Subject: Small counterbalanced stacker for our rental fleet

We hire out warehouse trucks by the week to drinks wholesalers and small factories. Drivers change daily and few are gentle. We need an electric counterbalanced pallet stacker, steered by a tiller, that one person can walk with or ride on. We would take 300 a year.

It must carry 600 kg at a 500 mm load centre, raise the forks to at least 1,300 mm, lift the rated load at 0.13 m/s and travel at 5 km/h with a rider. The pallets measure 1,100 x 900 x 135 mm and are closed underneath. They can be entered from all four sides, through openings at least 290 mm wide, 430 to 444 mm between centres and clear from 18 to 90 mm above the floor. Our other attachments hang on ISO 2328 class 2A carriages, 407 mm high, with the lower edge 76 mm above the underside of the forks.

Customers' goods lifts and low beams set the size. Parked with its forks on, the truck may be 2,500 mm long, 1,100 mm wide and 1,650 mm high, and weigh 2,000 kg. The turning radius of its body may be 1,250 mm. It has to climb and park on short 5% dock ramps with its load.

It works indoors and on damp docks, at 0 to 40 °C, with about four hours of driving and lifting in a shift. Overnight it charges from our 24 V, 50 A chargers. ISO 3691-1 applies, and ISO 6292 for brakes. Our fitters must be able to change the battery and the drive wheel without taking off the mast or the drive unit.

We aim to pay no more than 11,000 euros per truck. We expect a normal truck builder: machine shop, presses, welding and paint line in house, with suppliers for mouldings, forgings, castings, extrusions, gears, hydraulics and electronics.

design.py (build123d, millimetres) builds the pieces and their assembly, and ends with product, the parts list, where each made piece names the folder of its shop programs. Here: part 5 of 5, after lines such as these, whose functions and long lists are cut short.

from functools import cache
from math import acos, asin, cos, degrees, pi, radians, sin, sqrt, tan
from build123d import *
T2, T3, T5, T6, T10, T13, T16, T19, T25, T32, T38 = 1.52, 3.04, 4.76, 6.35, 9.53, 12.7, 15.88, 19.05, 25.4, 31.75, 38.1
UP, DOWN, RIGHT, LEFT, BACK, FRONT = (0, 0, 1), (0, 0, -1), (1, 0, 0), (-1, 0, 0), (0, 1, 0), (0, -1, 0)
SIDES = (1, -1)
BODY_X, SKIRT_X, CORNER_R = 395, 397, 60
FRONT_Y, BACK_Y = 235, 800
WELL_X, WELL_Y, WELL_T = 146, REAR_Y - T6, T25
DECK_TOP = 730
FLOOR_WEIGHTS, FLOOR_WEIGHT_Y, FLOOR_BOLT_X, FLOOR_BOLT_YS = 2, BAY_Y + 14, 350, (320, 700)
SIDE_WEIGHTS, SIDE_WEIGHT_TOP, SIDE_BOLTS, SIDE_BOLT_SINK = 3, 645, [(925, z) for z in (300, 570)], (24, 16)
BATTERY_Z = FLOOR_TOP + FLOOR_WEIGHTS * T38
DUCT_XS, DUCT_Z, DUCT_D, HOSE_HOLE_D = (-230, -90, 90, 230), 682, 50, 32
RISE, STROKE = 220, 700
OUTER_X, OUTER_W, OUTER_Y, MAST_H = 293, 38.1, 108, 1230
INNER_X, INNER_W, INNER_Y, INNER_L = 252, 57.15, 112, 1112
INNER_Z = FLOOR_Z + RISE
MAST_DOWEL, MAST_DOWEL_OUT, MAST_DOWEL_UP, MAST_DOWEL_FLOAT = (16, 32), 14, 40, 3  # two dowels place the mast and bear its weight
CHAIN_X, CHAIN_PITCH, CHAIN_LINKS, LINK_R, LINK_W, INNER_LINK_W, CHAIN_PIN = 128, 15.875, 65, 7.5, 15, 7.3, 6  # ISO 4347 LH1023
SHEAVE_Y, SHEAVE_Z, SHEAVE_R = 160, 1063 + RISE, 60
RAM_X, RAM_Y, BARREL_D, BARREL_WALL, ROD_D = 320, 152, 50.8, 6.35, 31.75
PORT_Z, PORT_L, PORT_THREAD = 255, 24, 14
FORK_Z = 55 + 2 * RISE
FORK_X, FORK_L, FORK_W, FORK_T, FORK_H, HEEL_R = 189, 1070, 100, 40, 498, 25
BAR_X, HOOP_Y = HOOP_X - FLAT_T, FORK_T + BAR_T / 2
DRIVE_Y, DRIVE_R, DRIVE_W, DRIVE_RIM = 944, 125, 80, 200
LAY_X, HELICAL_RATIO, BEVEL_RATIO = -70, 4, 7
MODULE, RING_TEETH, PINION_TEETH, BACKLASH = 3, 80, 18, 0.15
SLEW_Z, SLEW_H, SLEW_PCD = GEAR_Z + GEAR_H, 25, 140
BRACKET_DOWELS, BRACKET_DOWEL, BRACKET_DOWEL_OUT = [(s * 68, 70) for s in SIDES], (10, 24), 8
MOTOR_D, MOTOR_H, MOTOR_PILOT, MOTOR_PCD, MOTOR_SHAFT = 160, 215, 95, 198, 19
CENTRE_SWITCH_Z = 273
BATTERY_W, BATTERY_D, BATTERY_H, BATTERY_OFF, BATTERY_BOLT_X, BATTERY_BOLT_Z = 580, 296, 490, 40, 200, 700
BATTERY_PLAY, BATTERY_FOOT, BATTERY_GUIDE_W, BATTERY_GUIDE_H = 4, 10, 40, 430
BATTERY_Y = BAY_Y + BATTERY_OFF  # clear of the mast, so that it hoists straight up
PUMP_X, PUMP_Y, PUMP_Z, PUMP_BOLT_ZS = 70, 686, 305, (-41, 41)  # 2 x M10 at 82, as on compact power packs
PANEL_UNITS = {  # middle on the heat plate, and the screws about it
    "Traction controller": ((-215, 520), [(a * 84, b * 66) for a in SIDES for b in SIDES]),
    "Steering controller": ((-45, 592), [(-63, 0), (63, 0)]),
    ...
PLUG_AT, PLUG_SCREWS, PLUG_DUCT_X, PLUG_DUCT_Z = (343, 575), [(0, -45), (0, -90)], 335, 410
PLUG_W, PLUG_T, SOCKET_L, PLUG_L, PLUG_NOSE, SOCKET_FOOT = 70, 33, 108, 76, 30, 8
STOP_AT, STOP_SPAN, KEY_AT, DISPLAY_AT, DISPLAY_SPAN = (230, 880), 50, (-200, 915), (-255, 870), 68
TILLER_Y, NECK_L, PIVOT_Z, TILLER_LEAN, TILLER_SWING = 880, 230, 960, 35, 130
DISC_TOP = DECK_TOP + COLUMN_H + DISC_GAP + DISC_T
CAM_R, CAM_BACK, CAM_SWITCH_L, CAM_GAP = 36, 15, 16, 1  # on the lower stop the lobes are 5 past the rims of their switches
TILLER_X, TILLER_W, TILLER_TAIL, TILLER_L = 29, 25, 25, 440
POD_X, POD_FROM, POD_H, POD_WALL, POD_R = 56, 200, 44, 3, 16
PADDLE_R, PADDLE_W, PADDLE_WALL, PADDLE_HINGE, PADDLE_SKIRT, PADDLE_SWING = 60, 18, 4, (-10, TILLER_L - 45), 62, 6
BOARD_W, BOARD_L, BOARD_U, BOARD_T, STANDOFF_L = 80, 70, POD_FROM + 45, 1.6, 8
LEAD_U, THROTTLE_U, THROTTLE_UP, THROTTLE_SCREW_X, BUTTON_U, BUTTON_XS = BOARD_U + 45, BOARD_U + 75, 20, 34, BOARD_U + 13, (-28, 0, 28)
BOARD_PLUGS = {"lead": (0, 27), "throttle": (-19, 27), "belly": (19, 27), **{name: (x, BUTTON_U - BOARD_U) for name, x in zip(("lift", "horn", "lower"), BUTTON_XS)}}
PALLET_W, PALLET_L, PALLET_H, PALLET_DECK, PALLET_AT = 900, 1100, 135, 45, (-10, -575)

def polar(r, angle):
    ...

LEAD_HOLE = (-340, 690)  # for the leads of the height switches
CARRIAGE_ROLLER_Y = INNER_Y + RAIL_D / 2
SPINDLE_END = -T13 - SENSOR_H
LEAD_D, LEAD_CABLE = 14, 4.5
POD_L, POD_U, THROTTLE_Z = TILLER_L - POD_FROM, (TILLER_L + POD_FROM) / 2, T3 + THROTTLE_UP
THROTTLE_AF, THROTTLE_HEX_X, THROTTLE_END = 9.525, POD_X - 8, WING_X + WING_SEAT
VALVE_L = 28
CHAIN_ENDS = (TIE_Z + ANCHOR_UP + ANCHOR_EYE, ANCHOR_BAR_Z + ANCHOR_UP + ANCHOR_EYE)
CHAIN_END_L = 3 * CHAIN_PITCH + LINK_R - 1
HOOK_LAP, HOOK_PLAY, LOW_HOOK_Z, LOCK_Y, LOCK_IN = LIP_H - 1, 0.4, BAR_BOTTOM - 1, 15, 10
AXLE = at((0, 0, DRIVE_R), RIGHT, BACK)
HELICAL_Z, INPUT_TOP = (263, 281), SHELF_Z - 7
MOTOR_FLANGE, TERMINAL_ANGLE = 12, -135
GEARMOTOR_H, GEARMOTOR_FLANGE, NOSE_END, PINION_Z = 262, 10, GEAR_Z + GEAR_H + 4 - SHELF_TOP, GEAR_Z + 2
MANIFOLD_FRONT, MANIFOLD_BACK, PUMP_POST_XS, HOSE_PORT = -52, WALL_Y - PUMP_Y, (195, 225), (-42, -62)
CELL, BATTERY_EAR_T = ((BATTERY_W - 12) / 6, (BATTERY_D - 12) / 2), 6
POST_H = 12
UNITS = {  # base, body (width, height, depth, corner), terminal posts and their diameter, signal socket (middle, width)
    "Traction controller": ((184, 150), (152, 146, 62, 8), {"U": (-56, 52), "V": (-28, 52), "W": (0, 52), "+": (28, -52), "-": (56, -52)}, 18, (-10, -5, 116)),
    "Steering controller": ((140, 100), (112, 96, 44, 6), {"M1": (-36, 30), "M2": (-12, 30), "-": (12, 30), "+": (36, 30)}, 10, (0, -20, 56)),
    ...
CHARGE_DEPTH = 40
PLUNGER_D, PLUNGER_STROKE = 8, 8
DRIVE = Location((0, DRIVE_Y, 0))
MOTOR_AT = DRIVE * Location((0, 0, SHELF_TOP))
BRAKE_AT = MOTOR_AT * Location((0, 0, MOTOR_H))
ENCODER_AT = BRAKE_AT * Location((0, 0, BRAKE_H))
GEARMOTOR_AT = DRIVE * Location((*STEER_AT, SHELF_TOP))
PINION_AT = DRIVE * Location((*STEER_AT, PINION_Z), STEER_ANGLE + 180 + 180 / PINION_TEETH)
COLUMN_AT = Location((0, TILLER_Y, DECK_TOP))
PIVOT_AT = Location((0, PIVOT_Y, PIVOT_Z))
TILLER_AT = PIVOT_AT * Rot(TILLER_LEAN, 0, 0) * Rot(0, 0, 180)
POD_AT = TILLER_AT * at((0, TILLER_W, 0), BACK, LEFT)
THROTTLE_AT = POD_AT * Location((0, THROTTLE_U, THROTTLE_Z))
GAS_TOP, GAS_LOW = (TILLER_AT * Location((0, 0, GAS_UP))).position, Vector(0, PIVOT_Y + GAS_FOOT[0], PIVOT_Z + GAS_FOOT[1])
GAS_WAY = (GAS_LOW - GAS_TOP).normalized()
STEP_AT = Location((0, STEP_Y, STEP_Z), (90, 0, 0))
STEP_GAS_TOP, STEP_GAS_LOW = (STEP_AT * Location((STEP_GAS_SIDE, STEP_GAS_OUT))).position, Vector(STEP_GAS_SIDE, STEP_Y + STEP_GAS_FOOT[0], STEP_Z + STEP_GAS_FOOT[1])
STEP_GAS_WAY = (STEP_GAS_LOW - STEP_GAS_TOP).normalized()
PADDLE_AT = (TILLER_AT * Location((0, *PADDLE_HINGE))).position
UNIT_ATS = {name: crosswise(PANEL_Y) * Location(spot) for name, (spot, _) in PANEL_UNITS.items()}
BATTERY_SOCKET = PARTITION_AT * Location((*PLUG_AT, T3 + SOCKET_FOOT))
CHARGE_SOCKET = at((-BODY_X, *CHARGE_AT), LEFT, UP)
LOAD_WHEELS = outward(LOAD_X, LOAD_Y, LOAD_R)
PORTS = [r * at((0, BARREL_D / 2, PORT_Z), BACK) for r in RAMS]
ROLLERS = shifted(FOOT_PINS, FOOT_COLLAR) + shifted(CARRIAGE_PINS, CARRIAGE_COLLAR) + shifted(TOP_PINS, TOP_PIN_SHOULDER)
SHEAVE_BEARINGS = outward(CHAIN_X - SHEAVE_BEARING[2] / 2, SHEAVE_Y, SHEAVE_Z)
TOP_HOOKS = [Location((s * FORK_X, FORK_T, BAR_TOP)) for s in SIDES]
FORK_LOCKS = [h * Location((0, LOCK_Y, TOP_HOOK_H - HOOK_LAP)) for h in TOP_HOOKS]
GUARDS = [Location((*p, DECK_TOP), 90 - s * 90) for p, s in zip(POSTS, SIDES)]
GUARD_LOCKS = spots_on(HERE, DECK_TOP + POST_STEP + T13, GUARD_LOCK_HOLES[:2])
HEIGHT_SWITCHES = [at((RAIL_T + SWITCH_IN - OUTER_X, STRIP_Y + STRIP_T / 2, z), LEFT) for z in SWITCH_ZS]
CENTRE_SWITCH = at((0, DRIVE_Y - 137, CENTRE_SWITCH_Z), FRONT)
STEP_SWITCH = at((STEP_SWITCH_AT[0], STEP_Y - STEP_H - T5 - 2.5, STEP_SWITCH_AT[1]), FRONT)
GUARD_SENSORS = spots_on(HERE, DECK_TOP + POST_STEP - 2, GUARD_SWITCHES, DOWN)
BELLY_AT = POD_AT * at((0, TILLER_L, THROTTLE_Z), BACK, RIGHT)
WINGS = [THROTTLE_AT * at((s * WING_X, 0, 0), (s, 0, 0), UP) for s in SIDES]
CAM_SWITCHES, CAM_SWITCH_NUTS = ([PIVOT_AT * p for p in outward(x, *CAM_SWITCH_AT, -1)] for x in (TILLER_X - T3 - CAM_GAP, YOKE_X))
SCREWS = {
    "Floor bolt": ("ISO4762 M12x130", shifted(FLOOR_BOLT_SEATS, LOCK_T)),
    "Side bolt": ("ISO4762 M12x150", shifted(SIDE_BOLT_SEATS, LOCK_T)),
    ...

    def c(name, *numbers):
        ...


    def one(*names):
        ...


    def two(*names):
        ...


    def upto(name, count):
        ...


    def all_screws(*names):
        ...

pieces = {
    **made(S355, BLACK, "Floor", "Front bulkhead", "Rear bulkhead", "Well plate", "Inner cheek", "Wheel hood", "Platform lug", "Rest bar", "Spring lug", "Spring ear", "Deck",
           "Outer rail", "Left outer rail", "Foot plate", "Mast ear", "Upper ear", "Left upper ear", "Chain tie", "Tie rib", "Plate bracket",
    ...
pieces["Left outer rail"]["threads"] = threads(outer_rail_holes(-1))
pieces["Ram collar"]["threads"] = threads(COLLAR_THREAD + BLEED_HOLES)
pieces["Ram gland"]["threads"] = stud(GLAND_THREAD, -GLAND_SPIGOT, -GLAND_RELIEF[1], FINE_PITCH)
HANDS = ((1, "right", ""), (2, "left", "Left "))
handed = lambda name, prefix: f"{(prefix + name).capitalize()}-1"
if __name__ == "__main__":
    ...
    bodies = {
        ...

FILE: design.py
        "tiller": one("Tiller arm", "Tiller back", "Tiller pin", "Tiller pin clip", "Spring pin", "Spring pin clip", "Head plate", "Tiller board", "Head gasket", "Head shell", "Belly switch", "Throttle", "Lead grommet")
        + ["Paddle pin-1", "Spring pin clip-2"] + two("Grip loop", "Throttle seal") + upto("Standoff", 4) + upto("Button", 3) + upto("Button nut", 4) + all_screws("Throttle screw", "Board screw", "Shell screw"),
        "throttle": one("Throttle rotor", "Throttle shaft") + two("Throttle wing", "Wing screw"),
        "paddle": one("Belly paddle"),
        "plunger": one("Belly plunger"),
        "gas tube": one("Gas spring tube"),
        "gas rod": one("Gas spring rod"),
        **{f"{hand} guard": c("Guard sleeve", k) + c("Guard quadrant", k) + c("Guard gusset", k) + c("Guard arm", k) + c("Guard pad", k) + c("Guard lock", k) + c("Tube plug", 2 * k - 1, 2 * k) for k, hand, _ in HANDS},
        **{f"{hand} guard lock": c("Guard lock pin", k) for k, hand, _ in HANDS},
        "platform": one("Platform", "Platform mat", "Platform spring pin") + ["Spring pin clip-3"] + two("Platform cheek", "Platform boss", "Spring ear"),
        "platform spring tube": one("Platform spring tube"),
        "platform spring rod": one("Platform spring rod"),
    }

    def joined(kind, *pairs):
        """Each pair is a copy, and the copies that are joined to it."""
        return [[a, b, kind] for a, *others in pairs for b in others]

    # All welds are MAG fillet or corner welds; the roller pins have plug welds behind their spigots.
    joins = joined("weld", ("Floor-1", "Front bulkhead-1", "Rear bulkhead-1", *two("Well plate", "Skirt", "Bumper")), ("Rear bulkhead-1", *two("Well plate", "Skirt")),
                   *zip(*map(two, ("Bumper", "Well plate", "Skirt", "Platform lug"))), ("Bumper-2", *two("Spring lug")), *zip(two("Rest bar"), two("Platform lug")),
                   ("Front bulkhead-1", "Lid ledge-1", *two("Inner cheek", "Skirt")), ("Battery tray-1", *two("Battery guide")),
                   ("Tie rib-1", "Chain tie-1"), ("Plate bracket-1", "Outer rail-1"), ("Head beam-1", *one("Head arm", "Left head arm"), *two("Sheave plate")),
                   *[(f"Roller plate-{k}", "Top bar-1", "Lower bar-1", "Anchor bar-1", *c("Carriage pin", k, k + 2)) for k in (1, 2)],
                   ("Backrest hoop-1", "Backrest rail-1", *upto("Backrest upright", 4)), ("Backrest rail-1", *upto("Backrest upright", 4)),
                   ("Tiller neck-1", "Tiller spindle-1", *two("Yoke cheek")), ("Tiller arm-1", "Tiller back-1", "Head plate-1", *two("Grip loop")), ("Platform-1", *two("Platform cheek", "Spring ear")))
    joins += joined("press", *[(f"Roller inner-{k + 1}", pin) for k, pin in enumerate(two("Foot pin") + upto("Carriage pin", 4))],
                    *[(f"Thrust pad-{k + 1}", pin) for k, pin in enumerate(two("Foot pin") + upto("Carriage pin", 4) + two("Top pin"))],
                    ("Front bulkhead-1", *two("Mast dowel")), ("Rear bulkhead-1", *two("Bracket dowel")), ("Drive hub-1", "Drive tyre band-1"),
                    ("Traction rotor-1", "Gearbox input-1", "Brake disc-1"),  # light fits, k6 in H7; the keys carry the torque
                    ("Tiller column-1", *two("Tiller bearing outer", "Stop dowel")), ("Tiller spindle-1", "Stop dowel-3", *two("Tiller bearing inner")),
                    ("Spring dowel-1", *two("Yoke cheek")), ("Head plate-1", *upto("Standoff", 4)), ("Steering shaft-1", "Pinion key-1"),
                    ("Throttle rotor-1", "Throttle shaft-1"), ("Head shell-1", *two("Throttle seal")))
    joins += joined("snap", ("Tiller arm-1", "Lead grommet-1"), ("Rear bulkhead-1", *upto("Cable grommet", 4)), ("Front bulkhead-1", *upto("Hose grommet", 3)),
                    ("Partition-1", *two("Partition grommet")))
    for k, hand, prefix in HANDS:
        outer, inner, panel, cheek = (handed(name, prefix) for name in ("Outer rail", "Inner rail", "Side panel", "Outer cheek"))
        n = lambda name: f"{name}-{k}"
        joins += joined("weld", (panel, n("Skirt"), n("Lid bracket"), n("Partition tab"), "Front bulkhead-1", "Rear bulkhead-1"), (cheek, n("Skirt"), n("Wheel hood")), (n("Wheel hood"), n("Inner cheek"), n("Skirt")),
                        (outer, "Foot plate-1", "Chain tie-1", n("Mast ear"), handed("Upper ear", prefix)), (inner, "Head beam-1", n("Track strip"), n("Foot pin")), (n("Sheave plate"), n("Sheave pin")),
                        (n("Ram barrel"), n("Ram base"), n("Ram collar"), n("Ram port"), n("Ram lug")),
                        (n("Guard sleeve"), n("Guard quadrant"), n("Guard gusset"), n("Guard arm")), (n("Guard gusset"), n("Guard arm")), (n("Platform cheek"), n("Platform boss")))
        joins += joined("press", (n("Load hub"), n("Load tyre band"), *c("Wheel bearing outer", 2 * k - 1, 2 * k)), (n("Sheave"), n("Sheave bearing outer")), (n("Sheave pin"), n("Sheave bearing inner")),
                        (n("Ram gland"), n("Rod wiper")), (n("Yoke cheek"), n("Tiller bush")), (n("Guard arm"), *c("Tube plug", 2 * k - 1, 2 * k)))
    joins += joined("clamp", ("Traction rotor-1", "Encoder rotor-1"), ("Tiller spindle-1", "Tiller sensor rotor-1"))
    joins += joined("glue", ("Platform-1", "Platform mat-1"), ("Lid-1", *upto("Lid rib", 3)), *zip(two("Guard arm"), two("Guard pad")), ("Drive tyre band-1", "Drive tyre-1"), *zip(two("Load tyre band"), two("Load tyre")))  # treads come cast onto their primed bands
    joins += joined("rests", ("Pallet-1", *two("Crate"), *upto("Pallet tape", 4)))  # the strips are inlaid in the pallet as sold

    def joint(name, kind, base, moves, place, axis, span=None, **more):
        point = place.position if isinstance(place, Location) else place
        return {"name": name, "type": kind, "on": base, "moves": moves, "at": list(point), "axis": list(axis), **({"range": list(span)} if span else {}), **more}

    LIFT = (-RISE, STROKE - RISE)
    SPREAD = (FORK_W - 2 * FORK_X, BAR_X - FORK_W / 2 - FORK_X)  # from the other fork to the backrest
    joints = [
        joint("lift", "slide", "chassis", "inner mast", (0, INNER_Y, INNER_Z), UP, LIFT),
        joint("carriage", "slide", "inner mast", "carriage", (0, CARRIAGE_ROLLER_Y, FORK_Z), UP, LIFT),
        *[joint(f"{hand} fork", "slide", "carriage", f"{hand} fork", TOP_HOOKS[k - 1], (SIDES[k - 1], 0, 0), SPREAD,
                after={f"{hand} lock": LOCK_IN + 2}, holds_by=[f"Fork lock pin-{k}", "Top bar-1"]) for k, hand, _ in HANDS],
        *[joint(f"{hand} lock", "slide", f"{hand} fork", f"{hand} lock", FORK_LOCKS[k - 1], UP, (0, LOCK_IN + 2)) for k, hand, _ in HANDS],  # a quarter turn parks the pulled knob
        joint("cargo", "slide", "right fork", "cargo", (FORK_X, -FORK_L / 2, FORK_Z), FRONT, (0, PALLET_L), loose=True),  # it lies on both forks

        joint("battery plug", "slide", "chassis", "battery plug", BATTERY_SOCKET, UP, (0, PLUG_NOSE - 5), comes_out=True),
        joint("steer", "hinge", "chassis", "swivel", DRIVE * Location((0, 0, SLEW_Z)), UP, (-90, 90)),
        joint("traction", "hinge", "swivel", "drive wheel", DRIVE * AXLE, RIGHT),
        joint("layshaft", "hinge", "swivel", "layshaft", (LAY_X, DRIVE_Y, HELICAL_Z[0]), UP),
        joint("rotor", "hinge", "chassis", "rotor", MOTOR_AT, UP),
        joint("pinion", "hinge", "chassis", "pinion", PINION_AT, UP),
        *[joint(f"roller {k + 1}", "hinge", base, f"roller {k + 1}", ROLLERS[k], RIGHT) for k, base in enumerate(["inner mast"] * 2 + ["carriage"] * 4 + ["chassis"] * 2)],
        *[joint(f"{hand} sheave", "hinge", "inner mast", f"{hand} sheave", SHEAVE_BEARINGS[k - 1], RIGHT) for k, hand, _ in HANDS],
        *[joint(f"{hand} wheel", "hinge", "chassis", f"{hand} wheel", LOAD_WHEELS[k - 1], RIGHT) for k, hand, _ in HANDS],
        # The tiller is not geared to the wheel: the steering motor follows its sensor.
        joint("tiller turn", "hinge", "chassis", "yoke", COLUMN_AT, UP, (-90, 90), holds_by=["Friction pad-1", "Tiller spindle-1"]),
        joint("tiller pitch", "hinge", "yoke", "tiller", PIVOT_AT, LEFT, (0, TILLER_SWING), holds_by="hand"),  # let go, the gas spring raises it
        joint("gas eye", "hinge", "tiller", "gas tube", GAS_TOP, RIGHT),
        joint("gas stroke", "slide", "gas tube", "gas rod", GAS_LOW, GAS_WAY, (-91, 2)),
        joint("throttle", "hinge", "tiller", "throttle", THROTTLE_AT, RIGHT, (-35, 35), holds_by="hand"),
        joint("paddle", "hinge", "tiller", "paddle", PADDLE_AT, RIGHT, (0, PADDLE_SWING), holds_by="hand"),  # the switch's spring returns it
        joint("plunger", "slide", "tiller", "plunger", BELLY_AT, BELLY_AT.z_axis.direction, (-PLUNGER_STROKE, 0)),
        joint("right guard", "hinge", "chassis", "right guard", GUARDS[0], UP, (-90, 0), holds_by=["Guard lock pin-1", "Deck-1"], after={"right guard lock": LOCK_IN + 2}),
        joint("left guard", "hinge", "chassis", "left guard", GUARDS[1], UP, (0, 90), holds_by=["Guard lock pin-2", "Deck-1"],
              after={"right guard lock": LOCK_IN + 2, "right guard": -90, "left guard lock": LOCK_IN + 2}),
        *[joint(f"{hand} guard lock", "slide", f"{hand} guard", f"{hand} guard lock", GUARD_LOCKS[k - 1], UP, (0, LOCK_IN + 2)) for k, hand, _ in HANDS],
        joint("platform", "hinge", "chassis", "platform", STEP_AT, RIGHT, (-90, 0), holds_by="hand"),  # left empty, its gas spring folds it
        joint("platform spring eye", "hinge", "platform", "platform spring tube", STEP_GAS_TOP, RIGHT),
        joint("platform spring stroke", "slide", "platform spring tube", "platform spring rod", STEP_GAS_LOW, STEP_GAS_WAY, (-57, 2)),
    ]

    def stop(name, value, *between):
        return {"joint": name, "at": value, "between": list(between)}

    stops = [
        stop("lift", LIFT[0], "Inner rail-1", "Foot plate-1"), stop("lift", LIFT[1], "Ram guide-1", "Ram gland-1"), stop("battery plug", 0, "Battery plug-1", "Battery socket-1"),
        *[stop(f"{hand} fork", end, f"Fork-{k}", other) for k, hand, _ in HANDS for end, other in zip(SPREAD, (f"Fork-{3 - k}", "Backrest hoop-1"))],
        stop("tiller turn", 90, "Stop dowel-3", "Stop dowel-1"), stop("tiller turn", -90, "Stop dowel-3", "Stop dowel-2"),
        *[stop("tiller pitch", angle, "Tiller arm-1", "Yoke cheek-1") for angle in (0, TILLER_SWING)],
        *[stop(f"{hand} guard", angle, f"Guard quadrant-{k}", f"Guard stop-{k}") for k, hand, _ in HANDS for angle in (0, -90 * SIDES[k - 1])],
        stop("paddle", 0, "Belly paddle-1", "Tiller back-1"), stop("paddle", PADDLE_SWING, "Belly paddle-1", "Head plate-1"),
        stop("platform", 0, "Platform-1", "Platform buffer-1"), stop("platform", -90, "Platform cheek-1", "Rest bar-1"),
    ]

    couples = [
        {"follows": "carriage", "drive": "lift", "ratio": 1, "cable": True},  # by two leaf chains
        {"follows": "pinion", "drive": "steer", "ratio": -RING_TEETH / PINION_TEETH, "between": ["Steering pinion-1", "Ring gear-1"]},
        {"follows": "layshaft", "drive": "traction", "ratio": BEVEL_RATIO, "between": ["Gearbox layshaft-1", "Gearbox output-1"], "unit": True},
        {"follows": "rotor", "drive": "layshaft", "ratio": -HELICAL_RATIO, "between": ["Gearbox input-1", "Gearbox layshaft-1"], "unit": True},
    ]

    def run(d, body, *corners):
        """A cable's way along corners, bent round 3.2 diameters at each."""
        points = [Vector(p) for p in corners]
        ways = [(b - a).normalized() for a, b in zip(points, points[1:])]
        through = [(points[0], ways[0])]
        for p, a, b in zip(points[1:], ways, ways[1:]):
            back = 3.2 * d * tan(radians(a.get_angle(b)) / 2)
            through += [(p - a * back, a), (p + b * back, b)]
        return [[body, [round(v, 2) for v in p], [round(v, 3) for v in way]] for p, way in through + [(points[-1], ways[-1])]]

    def lead(d, colour, *corners, body="chassis", before=()):
        return {"d": d, "finish": f"{colour} rubber", "through": [*before, *run(d, body, *corners)]}

    def local(place, *points):
        return [(place * Location(p)).position for p in points]

    def face(unit, x, y, out=0):
        return local(UNIT_ATS[unit], (x, y, UNITS[unit][1][2] + out))[0]

    def post(unit, name):
        return face(unit, *UNITS[unit][2][name], POST_H)

    def socket(unit, way):
        x, y, w = UNITS[unit][4]
        return face(unit, x - w / 2 + 6 + 6.5 * way, y, POST_H)

    def jump(a, b, y):
        """Forward from a, across at y, and back to b."""
        return a, (a.X, y, a.Z), (b.X, y, b.Z), b

    def duct(k, x, z, y=BACK_Y + 20):
        return Vector(DUCT_XS[k] + x, y, DUCT_Z + z)

    def down_to(spot, via):
        return (*tuple(spot)[:2], via.Z), spot

    TRACTION, STEERING, FUSES, MAIN = "Traction controller", "Steering controller", "Fuse block", "Main contactor"
    signal = lambda way, end, row=0: jump(socket(TRACTION, way) + (0, 0, 4 * row), end, 676 - 3.2 * way)
    cell_post = lambda k: Vector(CELL[0] * (k + 0.5), BATTERY_Y + (BATTERY_D + CELL[1]) / 2 + 45, BATTERY_Z + BATTERY_H + 3)
    plug_end = lambda s, way: local(BATTERY_SOCKET, (17 * s, PLUG_L if way > 0 else -SOCKET_L, 18))[0]
    into_plug = lambda k, s: (cell_post(k), cell_post(k) + (0, 0, 44 + 14 * (1 - k)), *down_to(plug_end(s, 1), cell_post(k) + (0, 0, 44 + 14 * (1 - k))))
    from_plug = lambda s, y: (plug_end(s, -1), plug_end(s, -1) - (0, 0, 8), (PLUG_DUCT_X + 8 * s, plug_end(s, -1).Y, PLUG_DUCT_Z - 7), (PLUG_DUCT_X + 8 * s, y, PLUG_DUCT_Z - 7))
    from_socket = lambda y, z, x: local(CHARGE_SOCKET, (z, y, -CHARGE_DEPTH), (z, y, -x - BODY_X))
    pump_post = lambda k: Vector(PUMP_X + PUMP_POST_XS[k], PUMP_Y, PUMP_Z + 80)
    terminal = lambda k: local(MOTOR_AT * Rot(0, 0, TERMINAL_ANGLE), (MOTOR_D / 2 + 10, 22 * (k - 1), MOTOR_H - 2))[0]
    along_neck = lambda d, x, up, *corners: run(d, "yoke", *corners, (corners[-1].X, corners[-1].Y, DISC_TOP + up), (x, TILLER_Y, DISC_TOP + up), (x, TILLER_Y, DECK_TOP + SPINDLE_END + 2))
    under_spindle = lambda x, z: ((x, TILLER_Y, DECK_TOP + SPINDLE_END), (x, TILLER_Y, DUCT_Z + z))
    board_plug = lambda name, dx=0, z=STANDOFF_L + BOARD_T + 7: (BOARD_PLUGS[name][0] + dx, BOARD_U + BOARD_PLUGS[name][1], z)
    CORES, BELLY_CORES = ((-1.25, "blue"), (1.25, "white")), ((-2.5, "blue"), (0, "black"), (2.5, "white"))
    PHASES, STEER_CORES = {"U": (-13, -8), "V": (0, -13), "W": (13, -8)}, {"M1": (-12, 6), "M2": (-3, 13)}

    # Supply: one rail of 24 V, 50 mm2, from the battery through its plug (350 A), the main fuse (300 A) and the emergency disconnect (400 A) to the
    #   main contactor (400 A). Lifting while driving takes 256 A, and 390 A for the seconds of a start. Behind the main contactor, the fuse block feeds:
    #   160 A, 35 mm2: traction controller; three phases of 16 mm2 to the traction motor (75 A rated, 190 A peak).
    #   200 A, 35 mm2: pump contactor, pump motor (165 A). Should that contactor weld, the main contactor stops the pump.
    #   40 A, 6 mm2: steering controller; two cores to the steering motor (16 A rated, 35 A peak).
    # Its other bus lies ahead of the main contactor:
    #   10 A, 1 mm2: key switch, then the logic and coil supply of the traction controller.
    #   50 A, 10 mm2: charging socket; its pilot contact keeps the main contactor open.
    # The traction controller's socket drives both contactor coils, the brake (1 A), the lowering valve (1 A) and the horn; it reads the motor's
    #   encoder and thermistor (5 V), the switches of height (2), tiller (2), platform and guards (2), and feeds display, steering controller and tiller board (24 V, CAN).
    #   With the platform folded the truck walks at 2.5 km/h, and only while both tiller switches see their lobes. The platform stays down only under a rider,
    #   who needs the right switch alone, and has 5 km/h with both guards open, and else 2.5. Outside the arc the motor brakes first, and the brake closes at rest or after 0.5 s.
    # The steering controller's socket reads the steering motor's encoder, the tiller sensor (5 V) and the centre switch.
    #   While the wheel lags the tiller by over 10 degrees the truck creeps at 1 km/h; if that lasts 2.5 s, it brakes.
    # The tiller board makes 5 V and 3.3 V, and reads throttle, the buttons for lift, lower and horn, and both contacts of the belly switch: if they agree, travel stops.
    #   Its lead has a plug of four ways, with a TVS array on the bus beside it; the throttle has five, the belly switch three, and each button two.
    # The disconnect cuts all of them: the brake closes by its springs, and the lowering valve shuts.
    cables = [
        *[{"d": 2 * LINK_R - 1, "finish": "blackened steel", "through": [
            ["chassis", [s * CHAIN_X, SHEAVE_Y + SHEAVE_R, CHAIN_ENDS[0] + CHAIN_END_L], list(UP)],
            *[["inner mast", [s * CHAIN_X, SHEAVE_Y + polar(SHEAVE_R, a)[0], SHEAVE_Z + polar(SHEAVE_R, a)[1]], [0, *polar(1, a + 90)]] for a in range(0, 181, 30)],
            ["carriage", [s * CHAIN_X, SHEAVE_Y - SHEAVE_R, CHAIN_ENDS[1] + CHAIN_END_L], list(DOWN)]]} for s in SIDES],
        *[lead(14, "black", (PUMP_X + s * 35, PUMP_Y + HOSE_PORT[0], PUMP_Z + HOSE_PORT[1]), (s * RAM_X, PUMP_Y + HOSE_PORT[0], PUMP_Z + HOSE_PORT[1]), (s * RAM_X, 450, PUMP_Z + HOSE_PORT[1]),
               (s * RAM_X, 350, PORT_Z), (s * RAM_X, RAM_Y + BARREL_D / 2 + PORT_L + VALVE_L, PORT_Z)) for s in SIDES],  # hoses, DN6, 225 bar; their crimped ends are left off
        *[lead(13, colour, plug_end(s, 1) + (0, 0, 0.2), plug_end(s, 1), body="battery plug", before=run(13, "chassis", *into_plug(k, s))[:-2]) for k, s, colour in ((1, -1, "red"), (0, 1, "black"))],
        lead(13, "red", *from_plug(1, 684), *jump(Vector(), post("Main fuse", "in"), 684)[2:]),
        lead(13, "black", *from_plug(-1, 672), (255, 700, 500), (100, 622, 550), (-60, 622, 550), *jump(Vector(), post(TRACTION, "-"), 622)[2:]),
        lead(13, "red", *jump(post("Main fuse", "out"), duct(3, 14, 0, STOP_AT[1] - 42), 684)),
        lead(13, "red", *jump(duct(3, -14, 0, STOP_AT[1] - 42), post(MAIN, "in"), 634)),
        lead(13, "red", *jump(post(MAIN, "out"), post(FUSES, "in1"), 634)),
        lead(11, "red", *jump(post(FUSES, "out1"), post(TRACTION, "+"), 630)),
        lead(11, "red", *jump(post(FUSES, "out2"), post("Pump contactor", "in"), 645)),
        lead(11, "red", *jump(post("Pump contactor", "out"), Vector(), 646)[:2], (150, 646, 412), pump_post(0) + (-50, -20, 42), pump_post(0) + (0, 0, 42), pump_post(0)),
        lead(11, "black", *jump(post(TRACTION, "-"), Vector(0, 0, 470), 660)[:3], (220, 670, 460), pump_post(1) + (0, 0, 60), pump_post(1)),
        lead(7, "red", *jump(post(MAIN, "in"), post(FUSES, "in4"), 654)),
        lead(7, "red", *from_socket(6, 7, -300), (-250, 645, 620), (215, 645, 620), *jump(Vector(), post(FUSES, "out5"), 690)[2:]),
        lead(7, "black", *from_socket(6, -7, -325), (-300, 640, 490), *jump(Vector(), post(TRACTION, "-"), 640)[2:]),
        lead(3, "grey", *from_socket(-8, 0, -320), *signal(16, Vector())[1::-1]),
        lead(5, "red", *jump(post(FUSES, "out3"), post(STEERING, "+"), 668)),
        lead(5, "black", *jump(post(STEERING, "-"), post(TRACTION, "-"), 672)),
        *[lead(9, "orange", *jump(post(TRACTION, name), duct(1, *slot), 662), *down_to(terminal(k), duct(1, *slot))) for k, (name, slot) in enumerate(PHASES.items())],
        *[lead(5, "black", *jump(post(STEERING, name), duct(1, *slot), 685), *down_to(local(GEARMOTOR_AT, (12 * k - 12, 0, GEARMOTOR_H))[0], duct(1, *slot))) for k, (name, slot) in enumerate(STEER_CORES.items())],
        lead(5, "grey", *jump(socket(STEERING, 0), duct(1, 8, 10), 675), *down_to(local(GEARMOTOR_AT, (12, 0, GEARMOTOR_H))[0], duct(1, 8, 10))),
        lead(4, "grey", *jump(socket(STEERING, 4), duct(2, -8, 14), 690), *local(Location((0, TILLER_Y, DUCT_Z + 14)), polar(65, -35), polar(28, -35))),
        lead(4, "grey", (0, CENTRE_SWITCH.position.Y - 40, CENTRE_SWITCH_Z), (0, 753.5, CENTRE_SWITCH_Z), (-30, 753.5, 500), *jump(Vector(-30, 0, 500), socket(STEERING, 3), 690)[1:]),
        lead(5, "grey", *signal(12, socket(STEERING, 1))),
        lead(3, "red", *jump(post(FUSES, "out4"), duct(0, 12, -6), 620), (KEY_AT[0] + 4, KEY_AT[1] - 50, 660), (KEY_AT[0] + 4, KEY_AT[1], 660), (KEY_AT[0] + 4, KEY_AT[1], DECK_TOP - 45)),
        lead(3, "blue", *signal(3, duct(0, 5, -6)), (KEY_AT[0] - 4, KEY_AT[1] - 50, 660), (KEY_AT[0] - 4, KEY_AT[1], 660), (KEY_AT[0] - 4, KEY_AT[1], DECK_TOP - 45)),
        lead(4, "grey", *signal(2, duct(0, -12, -10, BACK_Y + 10)), (DISPLAY_AT[0], DISPLAY_AT[1] - 28, 660), (*DISPLAY_AT, 660), (*DISPLAY_AT, DECK_TOP - 48)),
        lead(4, "black", *signal(4, duct(2, 10, -10)), *local(BRAKE_AT, (*polar(110, -45), 32), (*polar(65, -45), 32))),
        lead(5, "grey", *signal(5, duct(2, 12, 2)), *local(ENCODER_AT, (*polar(100, -40), 12), (*polar(26, -40), 12))),
        lead(LEAD_CABLE, "grey", *under_spindle(0, -14), *signal(6, duct(2, -10, -14))[::-1], before=[
            *run(LEAD_CABLE, "tiller", *local(TILLER_AT, (0, 42.6, LEAD_U - 19), (0, 42.6, LEAD_U), (0, 6, LEAD_U), (0, 15, LEAD_U - 38), (0, 15, 60))),
            *along_neck(LEAD_CABLE, 0, 13, *local(TILLER_AT, (0, 15, 0), (0, 15, -TILLER_TAIL)))]),
        *[lead(2, "black", *under_spindle(4 * s, -7), *signal(7, duct(2, 2 * s - 12, -7), s)[::-1], before=along_neck(2, 4 * s, 6, *local(switch, (0, 0, CAM_SWITCH_L), (0, 0, CAM_SWITCH_L + 7))))
          for switch, s in zip(CAM_SWITCHES, SIDES)],
        lead(4, "black", *local(STEP_SWITCH, (0, 0, 40), (0, 0, 62)), *[(WELL_X - 3, STEP_SWITCH.position.Y - 62 - k * k, 300 + 90 * k) for k in range(4)], (WELL_X - 3, 1025, DUCT_Z + 14), *signal(13, duct(2, 4, 14))[::-1]),
        *[lead(4, "black", *local(sensor, (0, 0, 40), (0, 0, 80)), (s * 182, 960, DUCT_Z - 31), (s * 182, 845, DUCT_Z - 31), *signal(way, duct(k, 0, -15, BACK_Y + 18))[::-1])
          for sensor, s, k, way in zip(GUARD_SENSORS, SIDES, (3, 0), (14, 15))],
        *[lead(4, "black", *local(switch, (0, 0, 40), (0, 0, 84)), (-OUTER_X - 70, switch.position.Y, LEAD_HOLE[1] + up), (LEAD_HOLE[0], 205, LEAD_HOLE[1] + up),
               *signal(k, Vector(LEAD_HOLE[0], 0, LEAD_HOLE[1] + up))[2::-1]) for k, (switch, up) in enumerate(zip(HEIGHT_SWITCHES, (-4, 4)))],
        lead(4, "black", *signal(8, face(MAIN, 0, 20))),
        lead(4, "black", *signal(9, face("Pump contactor", 0, 17))),
        lead(4, "black", *signal(10, face("Horn", 0, 0))),
        lead(4, "black", *signal(11, Vector())[:2], *down_to((PUMP_X, PUMP_Y - 22, PUMP_Z + 120), socket(TRACTION, 11))),
        *[lead(1.4, colour, *local(POD_AT, (x + dx, BUTTON_U, T3 + POD_H - 22), board_plug(name, dx)), body="tiller")
          for x, name in zip(BUTTON_XS, ("lift", "horn", "lower")) for dx, colour in CORES],
        lead(2.8, "grey", *local(POD_AT, (BOARD_PLUGS["throttle"][0], THROTTLE_U - 17, 32), board_plug("throttle", z=32), board_plug("throttle")), body="tiller"),
        *[lead(1.4, colour, *local(POD_AT, (dx, TILLER_L - 22, THROTTLE_Z), (dx, THROTTLE_U + 24 - dx, THROTTLE_Z), (32 + dx, THROTTLE_U + 24 - dx, 34), (32 + dx, LEAD_U, 34),
                                    board_plug("belly", dx, 34), board_plug("belly", dx)), body="tiller") for dx, colour in BELLY_CORES],
    ]

    def put(copies, way=UP, travel=100, lowered=0):
        """lowered: it first comes down so far from above."""
        how = {"path": [[v * travel for v in way], [0, 0, lowered]]} if lowered else {"from": [round(v, 4) for v in way], "travel": travel}
        return {"put": [copies] if isinstance(copies, str) else list(copies), **how}

    def first(*copies):
        return {"put": list(copies)}

    def group(name, steps, way, travel, lowered=0):
        return [{"group": name, "steps": steps}, put("@" + name, way, travel, lowered)]

    def axis_of(place, way=1):
        return place.z_axis.direction * way

    def screw_in(name, *numbers, lowered=0):
        """One step for each way that these screws come from."""
        standard, places = SCREWS[name]
        ways = {}
        for k in numbers or range(1, len(places) + 1):
            ways.setdefault(tuple(round(v, 4) + 0 for v in axis_of(places[k - 1])), []).append(f"{name}-{k}")
        return [put(copies, way, float(standard.rpartition("x")[2]) + (6 if lowered else 2), lowered) for way, copies in ways.items()]

    OUT, IN = {1: RIGHT, 2: LEFT}, {1: LEFT, 2: RIGHT}

    def sideways(name, travel, ways=OUT, start=0):
        return [put(f"{name}-{k + start}", ways[k], travel) for k in (1, 2)]

    def pad_in(k, way):
        return [put(f"Pad shim-{k}", way, 12), put(f"Thrust pad-{k}", way, 10)]

    def roller_on(k, way):
        return [put([f"Roller inner-{k}", f"Roller-{k}"], way, 26), put(f"Shaft clip-{k}", way, 5), *pad_in(k, way)]

    def anchor_in(k):
        return group(f"anchor {k}", [first(f"Chain anchor-{k}"), put(f"Anchor nut-{k}", DOWN, 100)], UP, 82) + [put(f"Anchor nut-{k + 4}", DOWN, 55), put(f"Anchor locknut-{k}", DOWN, 42)]

    chassis_steps = [
        first("Floor-1"), put("Front bulkhead-1", FRONT), put("Rear bulkhead-1"), put(two("Well plate")), *sideways("Skirt", 100), put(one("Side panel", "Left side panel")),
        put(two("Bumper"), BACK, 320), put("Lid ledge-1", BACK, 20), *sideways("Lid bracket", 60, IN), *sideways("Partition tab", 30, IN), put(two("Inner cheek"), FRONT), put("Outer cheek-1", RIGHT), put("Left outer cheek-1", LEFT),
        put(two("Wheel hood"), FRONT, 200), put(two("Platform lug", "Spring lug"), BACK), put(two("Rest bar"), BACK), put(two("Mast dowel"), FRONT, 25), put(two("Bracket dowel"), BACK, 25),
    ]
    for k in (1, 2):
        near, far = ([f"Wheel bearing inner-{j}", f"Wheel bearing outer-{j}"] for j in (2 * k - 1, 2 * k))
        chassis_steps += group(f"wheel {k}", [first(f"Load hub-{k}"), put([f"Load tyre-{k}", f"Load tyre band-{k}"], OUT[k], 75), put(near, IN[k], 20), put(f"Wheel spacer-{k}", OUT[k], 60), put(far, OUT[k], 20)], FRONT, 200)
        chassis_steps += [put(c("Wheel ring", 2 * k - 1, 2 * k), FRONT, 120), put(f"Load axle-{k}", IN[k], 120), put(f"Keeper-{k}", FRONT, 40)]
    chassis_steps += [
        *screw_in("Keeper screw"), put(two("Heel weight") + ["Keel weight-1"], DOWN, 50), *screw_in("Heel bolt"), *screw_in("Keel bolt"), *[put(copy, UP, 720) for copy in upto("Floor weight", FLOOR_WEIGHTS)],
        *group("tray", [first("Battery tray-1"), put(two("Battery guide"), UP, 20)], UP, 620), put(c("Lock washer", 9, 10, 11, 12), UP, 5), *screw_in("Floor bolt"),
        *[put(c("Side weight", 2 * k + 1, 2 * k + 2), UP, 680) for k in range(SIDE_WEIGHTS)], put(two("Outer weight"), UP, 680),
        *sideways("Lock washer", 10, start=12), *sideways("Lock washer", 10, start=14), *screw_in("Side bolt"),
        put("Proximity switch-3", FRONT, 45, 600), put("Switch nut-3", FRONT, 20, 600), put("Power pack-1", FRONT, 12, 600), *screw_in("Pump screw"),
        put("Charging socket-1", LEFT, 45), *screw_in("Socket screw"),
    ]

    drive_steps = [
        first(*one("Gearbox", "Gearbox input", "Gearbox layshaft", "Gearbox output")),
        *group("drive wheel", [first("Drive hub-1"), put(one("Drive tyre", "Drive tyre band"), RIGHT, 85)], RIGHT, 200), *screw_in("Wheel screw"),
        put("Ring gear-1", UP, 60), put(one("Slewing ring outer", "Slewing ring inner"), UP, 40), *screw_in("Gear screw"), put("Drive bracket-1", UP, 20), *screw_in("Slew screw"),
        put(one("Traction stator", "Traction rotor"), UP, 90), *screw_in("Motor screw"), put(one("Brake", "Brake disc"), UP, 70), *screw_in("Brake screw"),
        put(one("Encoder", "Encoder rotor"), UP, 20), *screw_in("Encoder screw"),
    ]
    steering_steps = [first(*one("Steering motor", "Steering shaft")), put("Pinion key-1", PINION_AT.x_axis.direction, 6), put("Steering pinion-1", DOWN, 30),
                      put("Pinion washer-1", DOWN, 5), *screw_in("Pinion screw")]

    carriage_steps = [
        first("Top bar-1"), put(two("Roller plate"), BACK), put("Lower bar-1", FRONT), put("Anchor bar-1", BACK), *sideways("Carriage pin", 15), *sideways("Carriage pin", 15, start=2),
        *[step for k in (3, 4, 5, 6) for step in roller_on(k, OUT[2 - k % 2])], *anchor_in(3), *anchor_in(4),
    ]
    inner_steps = [
        first("Head beam-1"), put(one("Inner rail", "Left inner rail"), FRONT), *sideways("Track strip", 30), put("Head arm-1", RIGHT, 30), put("Left head arm-1", LEFT, 30),
        put(two("Sheave plate"), FRONT), *sideways("Foot pin", 15), *sideways("Sheave pin", 15),
        *[step for k in (1, 2) for step in roller_on(k, OUT[k])], *screw_in("Carriage stop"),
    ]
    for k in (1, 2):
        bearing = [f"Sheave bearing inner-{k}", f"Sheave bearing outer-{k}"]
        inner_steps += group(f"sheave {k}", [first(f"Sheave-{k}"), put(bearing, OUT[k], 30), put(f"Bore clip-{k}", OUT[k], 8)], OUT[k], 30) + [put(f"Shaft clip-{k + 6}", OUT[k], 5), *screw_in("Chain keeper", k)]
    mast_steps = [
        first("Foot plate-1"), put(one("Outer rail", "Left outer rail")), put(two("Mast ear") + one("Upper ear", "Left upper ear"), BACK), put("Chain tie-1", BACK), put("Tie rib-1", BACK), put("Plate bracket-1", RIGHT),
        *group("inner mast", inner_steps + group("carriage", carriage_steps, DOWN, 760), UP, 1000), put("Lower tie-1", BACK), *screw_in("Tie screw"), put(upto("Lug shim", 4), UP, 5),
    ]
    for k in (1, 2):
        barrel = [first(f"Ram barrel-{k}"), put(f"Ram lug-{k}", DOWN, 130), put(f"Ram base-{k}", DOWN, 10), put(f"Ram collar-{k}", UP, 10), put(f"Ram port-{k}", BACK, 10), put(f"Ram steady-{k}", UP, 140),
                  *group(f"rod {k}", [first(f"Ram rod-{k}"), put(f"Ram guide-{k}", DOWN, 10), *screw_in("Guide screw", k)], UP, 600),
                  *group(f"gland {k}", [first(f"Ram gland-{k}"), put(f"Rod seal-{k}", UP, 25), put(f"Rod wiper-{k}", UP, 10), put(f"Gland O-ring-{k}", DOWN, 25)], UP, 290)]
        mast_steps += [put([f"Roller inner-{k + 6}", f"Roller-{k + 6}"], FRONT, 100), *group(f"top pin {k}", [first(f"Top pin-{k}"), *pad_in(k + 6, IN[k])], OUT[k], 45),
                       *screw_in("Top pin screw", 3 * k - 2, 3 * k - 1, 3 * k), put(f"Top pin clip-{k}", FRONT, 60), *group(f"ram {k}", barrel, OUT[k], 100)]
    mast_steps += [*screw_in("Lug screw"), put(two("Burst valve", "Bleed plug"), BACK, 15), *screw_in("Rod screw"), *anchor_in(1), *anchor_in(2), put(upto("Chain end", 4), UP, 20),
                   *sideways("Anchor pin", 32, IN), *sideways("Anchor pin", 32, IN, 2), put(upto("Anchor pin clip", 4), FRONT, 8),
                   put(upto("Mast guard spacer", 4), BACK, 12), put("Mast guard-1", BACK, 40), put(c("Cover washer", 7, 8, 9, 10), BACK, 5), *screw_in("Mast guard screw")]

    on_head, along_arm = axis_of(POD_AT), axis_of(TILLER_AT)
    tiller_steps = [
        first("Tiller arm-1"), put("Tiller back-1", -on_head, 10), *sideways("Grip loop", 20, IN), put("Head plate-1", on_head, 20), put("Lead grommet-1", on_head, 10), put(upto("Standoff", 4), on_head, 12), put("Tiller board-1", on_head, 10), *screw_in("Board screw"),
        put(one("Throttle", "Throttle rotor"), on_head, 20), *screw_in("Throttle screw"), put("Head gasket-1", on_head, 45),
        *group("head", [first("Head shell-1"), put(upto("Button", 3), on_head, 25), put(upto("Button nut", 3), -on_head, 45), put(one("Belly switch", "Belly plunger"), along_arm, 25),
                        {"put": ["Button nut-4"], "path": [list(along_arm * -21), list(on_head * -40)]}], on_head, 50),
        *screw_in("Shell screw"), put("Throttle shaft-1", RIGHT, THROTTLE_END + POD_X + 2),
        *[put(f"{name}-{k + 1}", axis_of(wing), 28) for name in ("Throttle seal", "Throttle wing") for k, wing in enumerate(WINGS)], *screw_in("Wing screw"),
        put("Belly paddle-1", along_arm, 70), put("Paddle pin-1", RIGHT, 76), put("Spring pin clip-2", UP, 12),
    ]
    yoke_steps = [first("Tiller spindle-1"), put("Tiller neck-1", UP, 20), put(two("Yoke cheek"), UP, 20), put("Stop dowel-3", DOWN, 15), *sideways("Tiller bush", 12), *sideways("Tiller switch", 20),
                  *[put(f"Tiller switch nut-{k}", IN[k], 6, 80) for k in (1, 2)]]
    deck_steps = [
        first("Deck-1"), put("Emergency disconnect-1", DOWN, 45), *screw_in("Disconnect screw"), put("Stop knob-1", UP, 15), put("Key switch-1", UP, 50), put("Display-1", UP, 52), *screw_in("Display screw"),
        put(two("Guard post"), UP, 15), put(c("Post washer", 3, 4), DOWN, 5), *screw_in("Post screw", 3, 4), *screw_in("Guard stop"),
        put(c("Proximity switch", 5, 6), DOWN, 20), put(c("Switch nut", 5, 6), DOWN, 30),
    ]
    for k in (1, 2):
        guard = [first(f"Guard sleeve-{k}"), put(f"Guard gusset-{k}", DOWN, 70), put(f"Guard quadrant-{k}", DOWN, 15), put(f"Guard arm-{k}", GUARDS[k - 1].y_axis.direction, 20),
                 put(f"Guard pad-{k}", IN[k], 400), put(f"Tube plug-{2 * k - 1}", OUT[k], 15), put(f"Tube plug-{2 * k}", IN[k], 15)]
        deck_steps += [*group(f"guard {k}", guard, UP, 125), put([f"Guard lock-{k}", f"Guard lock pin-{k}"], UP, 28)]
    deck_steps += [
        put(two("Post washer"), UP, 5), *screw_in("Post screw", 1, 2),
        *group("column", [first("Tiller column-1"), put(two("Stop dowel"), UP, 15), put(["Tiller bearing inner-1", "Tiller bearing outer-1"], DOWN, 20),
                          put(["Tiller bearing inner-2", "Tiller bearing outer-2"], UP, 20), put("Friction spring-1", UP, 50), put("Friction pad-1", UP, 20),
                          *group("yoke", yoke_steps, UP, 170), put("Spindle clip-1", DOWN, 35)], UP, 50),
        *screw_in("Column screw"), put(one("Tiller sensor", "Tiller sensor rotor"), DOWN, 35), *screw_in("Sensor screw"),
        put(one("Gas spring tube", "Gas spring rod"), BACK, 40), put("Spring dowel-1", RIGHT, 50),
        *group("tiller", tiller_steps, along_arm, 260), put("Tiller pin-1", RIGHT, 66), put("Tiller pin clip-1", UP, 15), put("Spring pin-1", RIGHT, 66), put("Spring pin clip-1", UP, 12),
    ]

    order = [
        *chassis_steps, *group("drive", drive_steps, BACK, BRACKET_DOWEL_OUT + 1, 800), *screw_in("Bracket bolt"), *group("steering motor", steering_steps, UP, 450), *screw_in("Gearmotor screw"),
        *group("panel", [first("Heat plate-1"), put(one(*PANEL_UNITS), FRONT, 20), *screw_in("Unit screw")], FRONT, 30), put(all_screws("Panel screw"), FRONT, 90, 450),
        put(upto("Cable grommet", 4), FRONT, 24),
        *group("partition", [first("Partition-1"), put(two("Partition grommet"), FRONT, 10), put("Battery socket-1", FRONT, 10), *screw_in("Plug screw"), put(two("Plug nut"), BACK, 12)], FRONT, 8, 600),
        put(all_screws("Partition screw"), FRONT, 60, 480), put(two("Battery spacer"), BACK, 30, 100),
        *group("mast", mast_steps, FRONT, MAST_DOWEL_OUT + 1, 760), put(upto("Lock washer", 8), FRONT, 5), *screw_in("Mast bolt"), put(upto("Hose grommet", 3), BACK, 24), put("Load plate-1", FRONT, 10), *screw_in("Plate screw"), *screw_in("Top plate screw"),
        put(two("Proximity switch"), LEFT, 15), put(two("Switch nut"), LEFT, 30),
        *sideways("Fork", 190), put(two("Fork lock pin"), UP, LOCK_IN + 2),  # the forks slide on with their pins pulled
        *group("backrest", [first("Backrest hoop-1"), put("Backrest rail-1", FRONT, 60), put(upto("Backrest upright", 4), FRONT, 60)], UP, 460), *screw_in("Backrest bolt"),
        *group("deck", deck_steps, UP, 90), *screw_in("Deck screw"), put("Battery-1", BACK, BATTERY_PLAY - 1, 620), put(c("Post washer", 5, 6), BACK, 5), *screw_in("Battery screw", lowered=80), put("Battery plug-1", UP, 280),
        *group("door", [first("Wheel door-1"), put("Proximity switch-4", BACK, 45), put("Switch nut-4", FRONT, 35)], BACK, 40), *screw_in("Door screw"),
        put("Rear cover-1", BACK, 310), put(upto("Cover washer", 6), BACK, 5), *screw_in("Cover screw"), put(two("Platform buffer"), BACK, 20),
        *group("platform", [first("Platform-1"), put(two("Platform cheek", "Spring ear"), BACK, 50), *sideways("Platform boss", 20), put("Platform mat-1", FRONT, 10)], UP, 80),
        *sideways("Platform pin", 90), put(two("Platform pin clip"), UP, 20),
        put(one("Platform spring tube", "Platform spring rod"), BACK, 50), put(two("Platform spring pin"), RIGHT, 40), put(c("Spring pin clip", 3, 4), BACK, 12),
        *group("lid", [first("Lid-1"), put(upto("Lid rib", 3), DOWN, 40), put("Handle-1", UP, 10), *screw_in("Handle screw")], UP, 60), *screw_in("Lid screw"),
        put("Pallet-1", FRONT, 1100), put(upto("Pallet tape", 4), UP, 10), put(two("Crate"), UP, 50),
    ]

    # On a pallet entered from its short side, the load has 399 kg m about the load axle, against 830 of the empty truck, and leaves 520 kg on the drive wheel.
    PAYLOAD, LOAD_CENTRE = 600, 550
    product = {
        "name": "Counterbalanced pallet stacker, 600 kg",
        "yearly": 300,
        "pieces": pieces, "bodies": bodies, "joins": joins, "joints": joints, "stops": stops, "couples": couples,
        "loops": [{"between": ["gas rod", "yoke"], "at": list(GAS_LOW), "axis": list(RIGHT)}, {"between": ["platform spring rod", "chassis"], "at": list(STEP_GAS_LOW), "axis": list(RIGHT)}],
        "followers": [{"joint": "plunger", "between": ["Belly plunger-1", "Belly paddle-1"], "toward": 1}],
        "rolls": {"along": list(FRONT), "wheels": [["right wheel", "Load tyre-1"], ["left wheel", "Load tyre-2"], ["traction", "Drive tyre-1"]]},
        "drives": [
            {"joint": "lift", "by": ["Ram barrel-1", "Ram rod-1"], "rated": 17400, "peak": 18200, "speed": 65},  # two rods of 792 mm2 at 110 bar; the relief opens at 115, 15% over the rated load's pressure
            {"joint": "steer", "by": ["Steering motor-1", "Steering shaft-1"], "rated": 130, "peak": 250, "speed": 90},
            {"joint": "traction", "by": ["Traction stator-1", "Traction rotor-1"], "rated": 125, "peak": 300, "speed": 640, "brake": True, "with": "steer"},
        ],
        "tools": [{"on": "Fork-1", "at": [0, -LOAD_CENTRE, FORK_Z], "payload_kg": PAYLOAD}],
        "carries": [{"on": two("Fork"), "newtons": round(9.81 * PAYLOAD)}],
        "cables": cables, "order": order,
        "show": [
            {"move": {"tiller pitch": 100, "lift": -150}, "seconds": 1},
            {"move": {"roll": 500, "throttle": 25}, "seconds": 1.2},
            {"move": {"lift": LIFT[1], "throttle": 0}, "seconds": 1.8},
            {"move": {"steer": 60, "tiller turn": 60}, "seconds": 0.8},
            {"move": {"steer": 0, "tiller turn": 0, "lift": 0}, "seconds": 1.2},
            {"move": {"roll": 0, "tiller pitch": 0}, "seconds": 1},
        ],
        "spec": {
            "grams": 1860000, "size": [970, None, None], "volts": 24,
            "flows": [{"of": "hydraulic oil", "bar": 115, "in": list(local(port, (0, 0, PORT_L + VALVE_L - 1))[0]), "out": list(local(port, (0, 0, -BARREL_D / 2))[0]), "bore": 6} for port in PORTS],
        },
    }
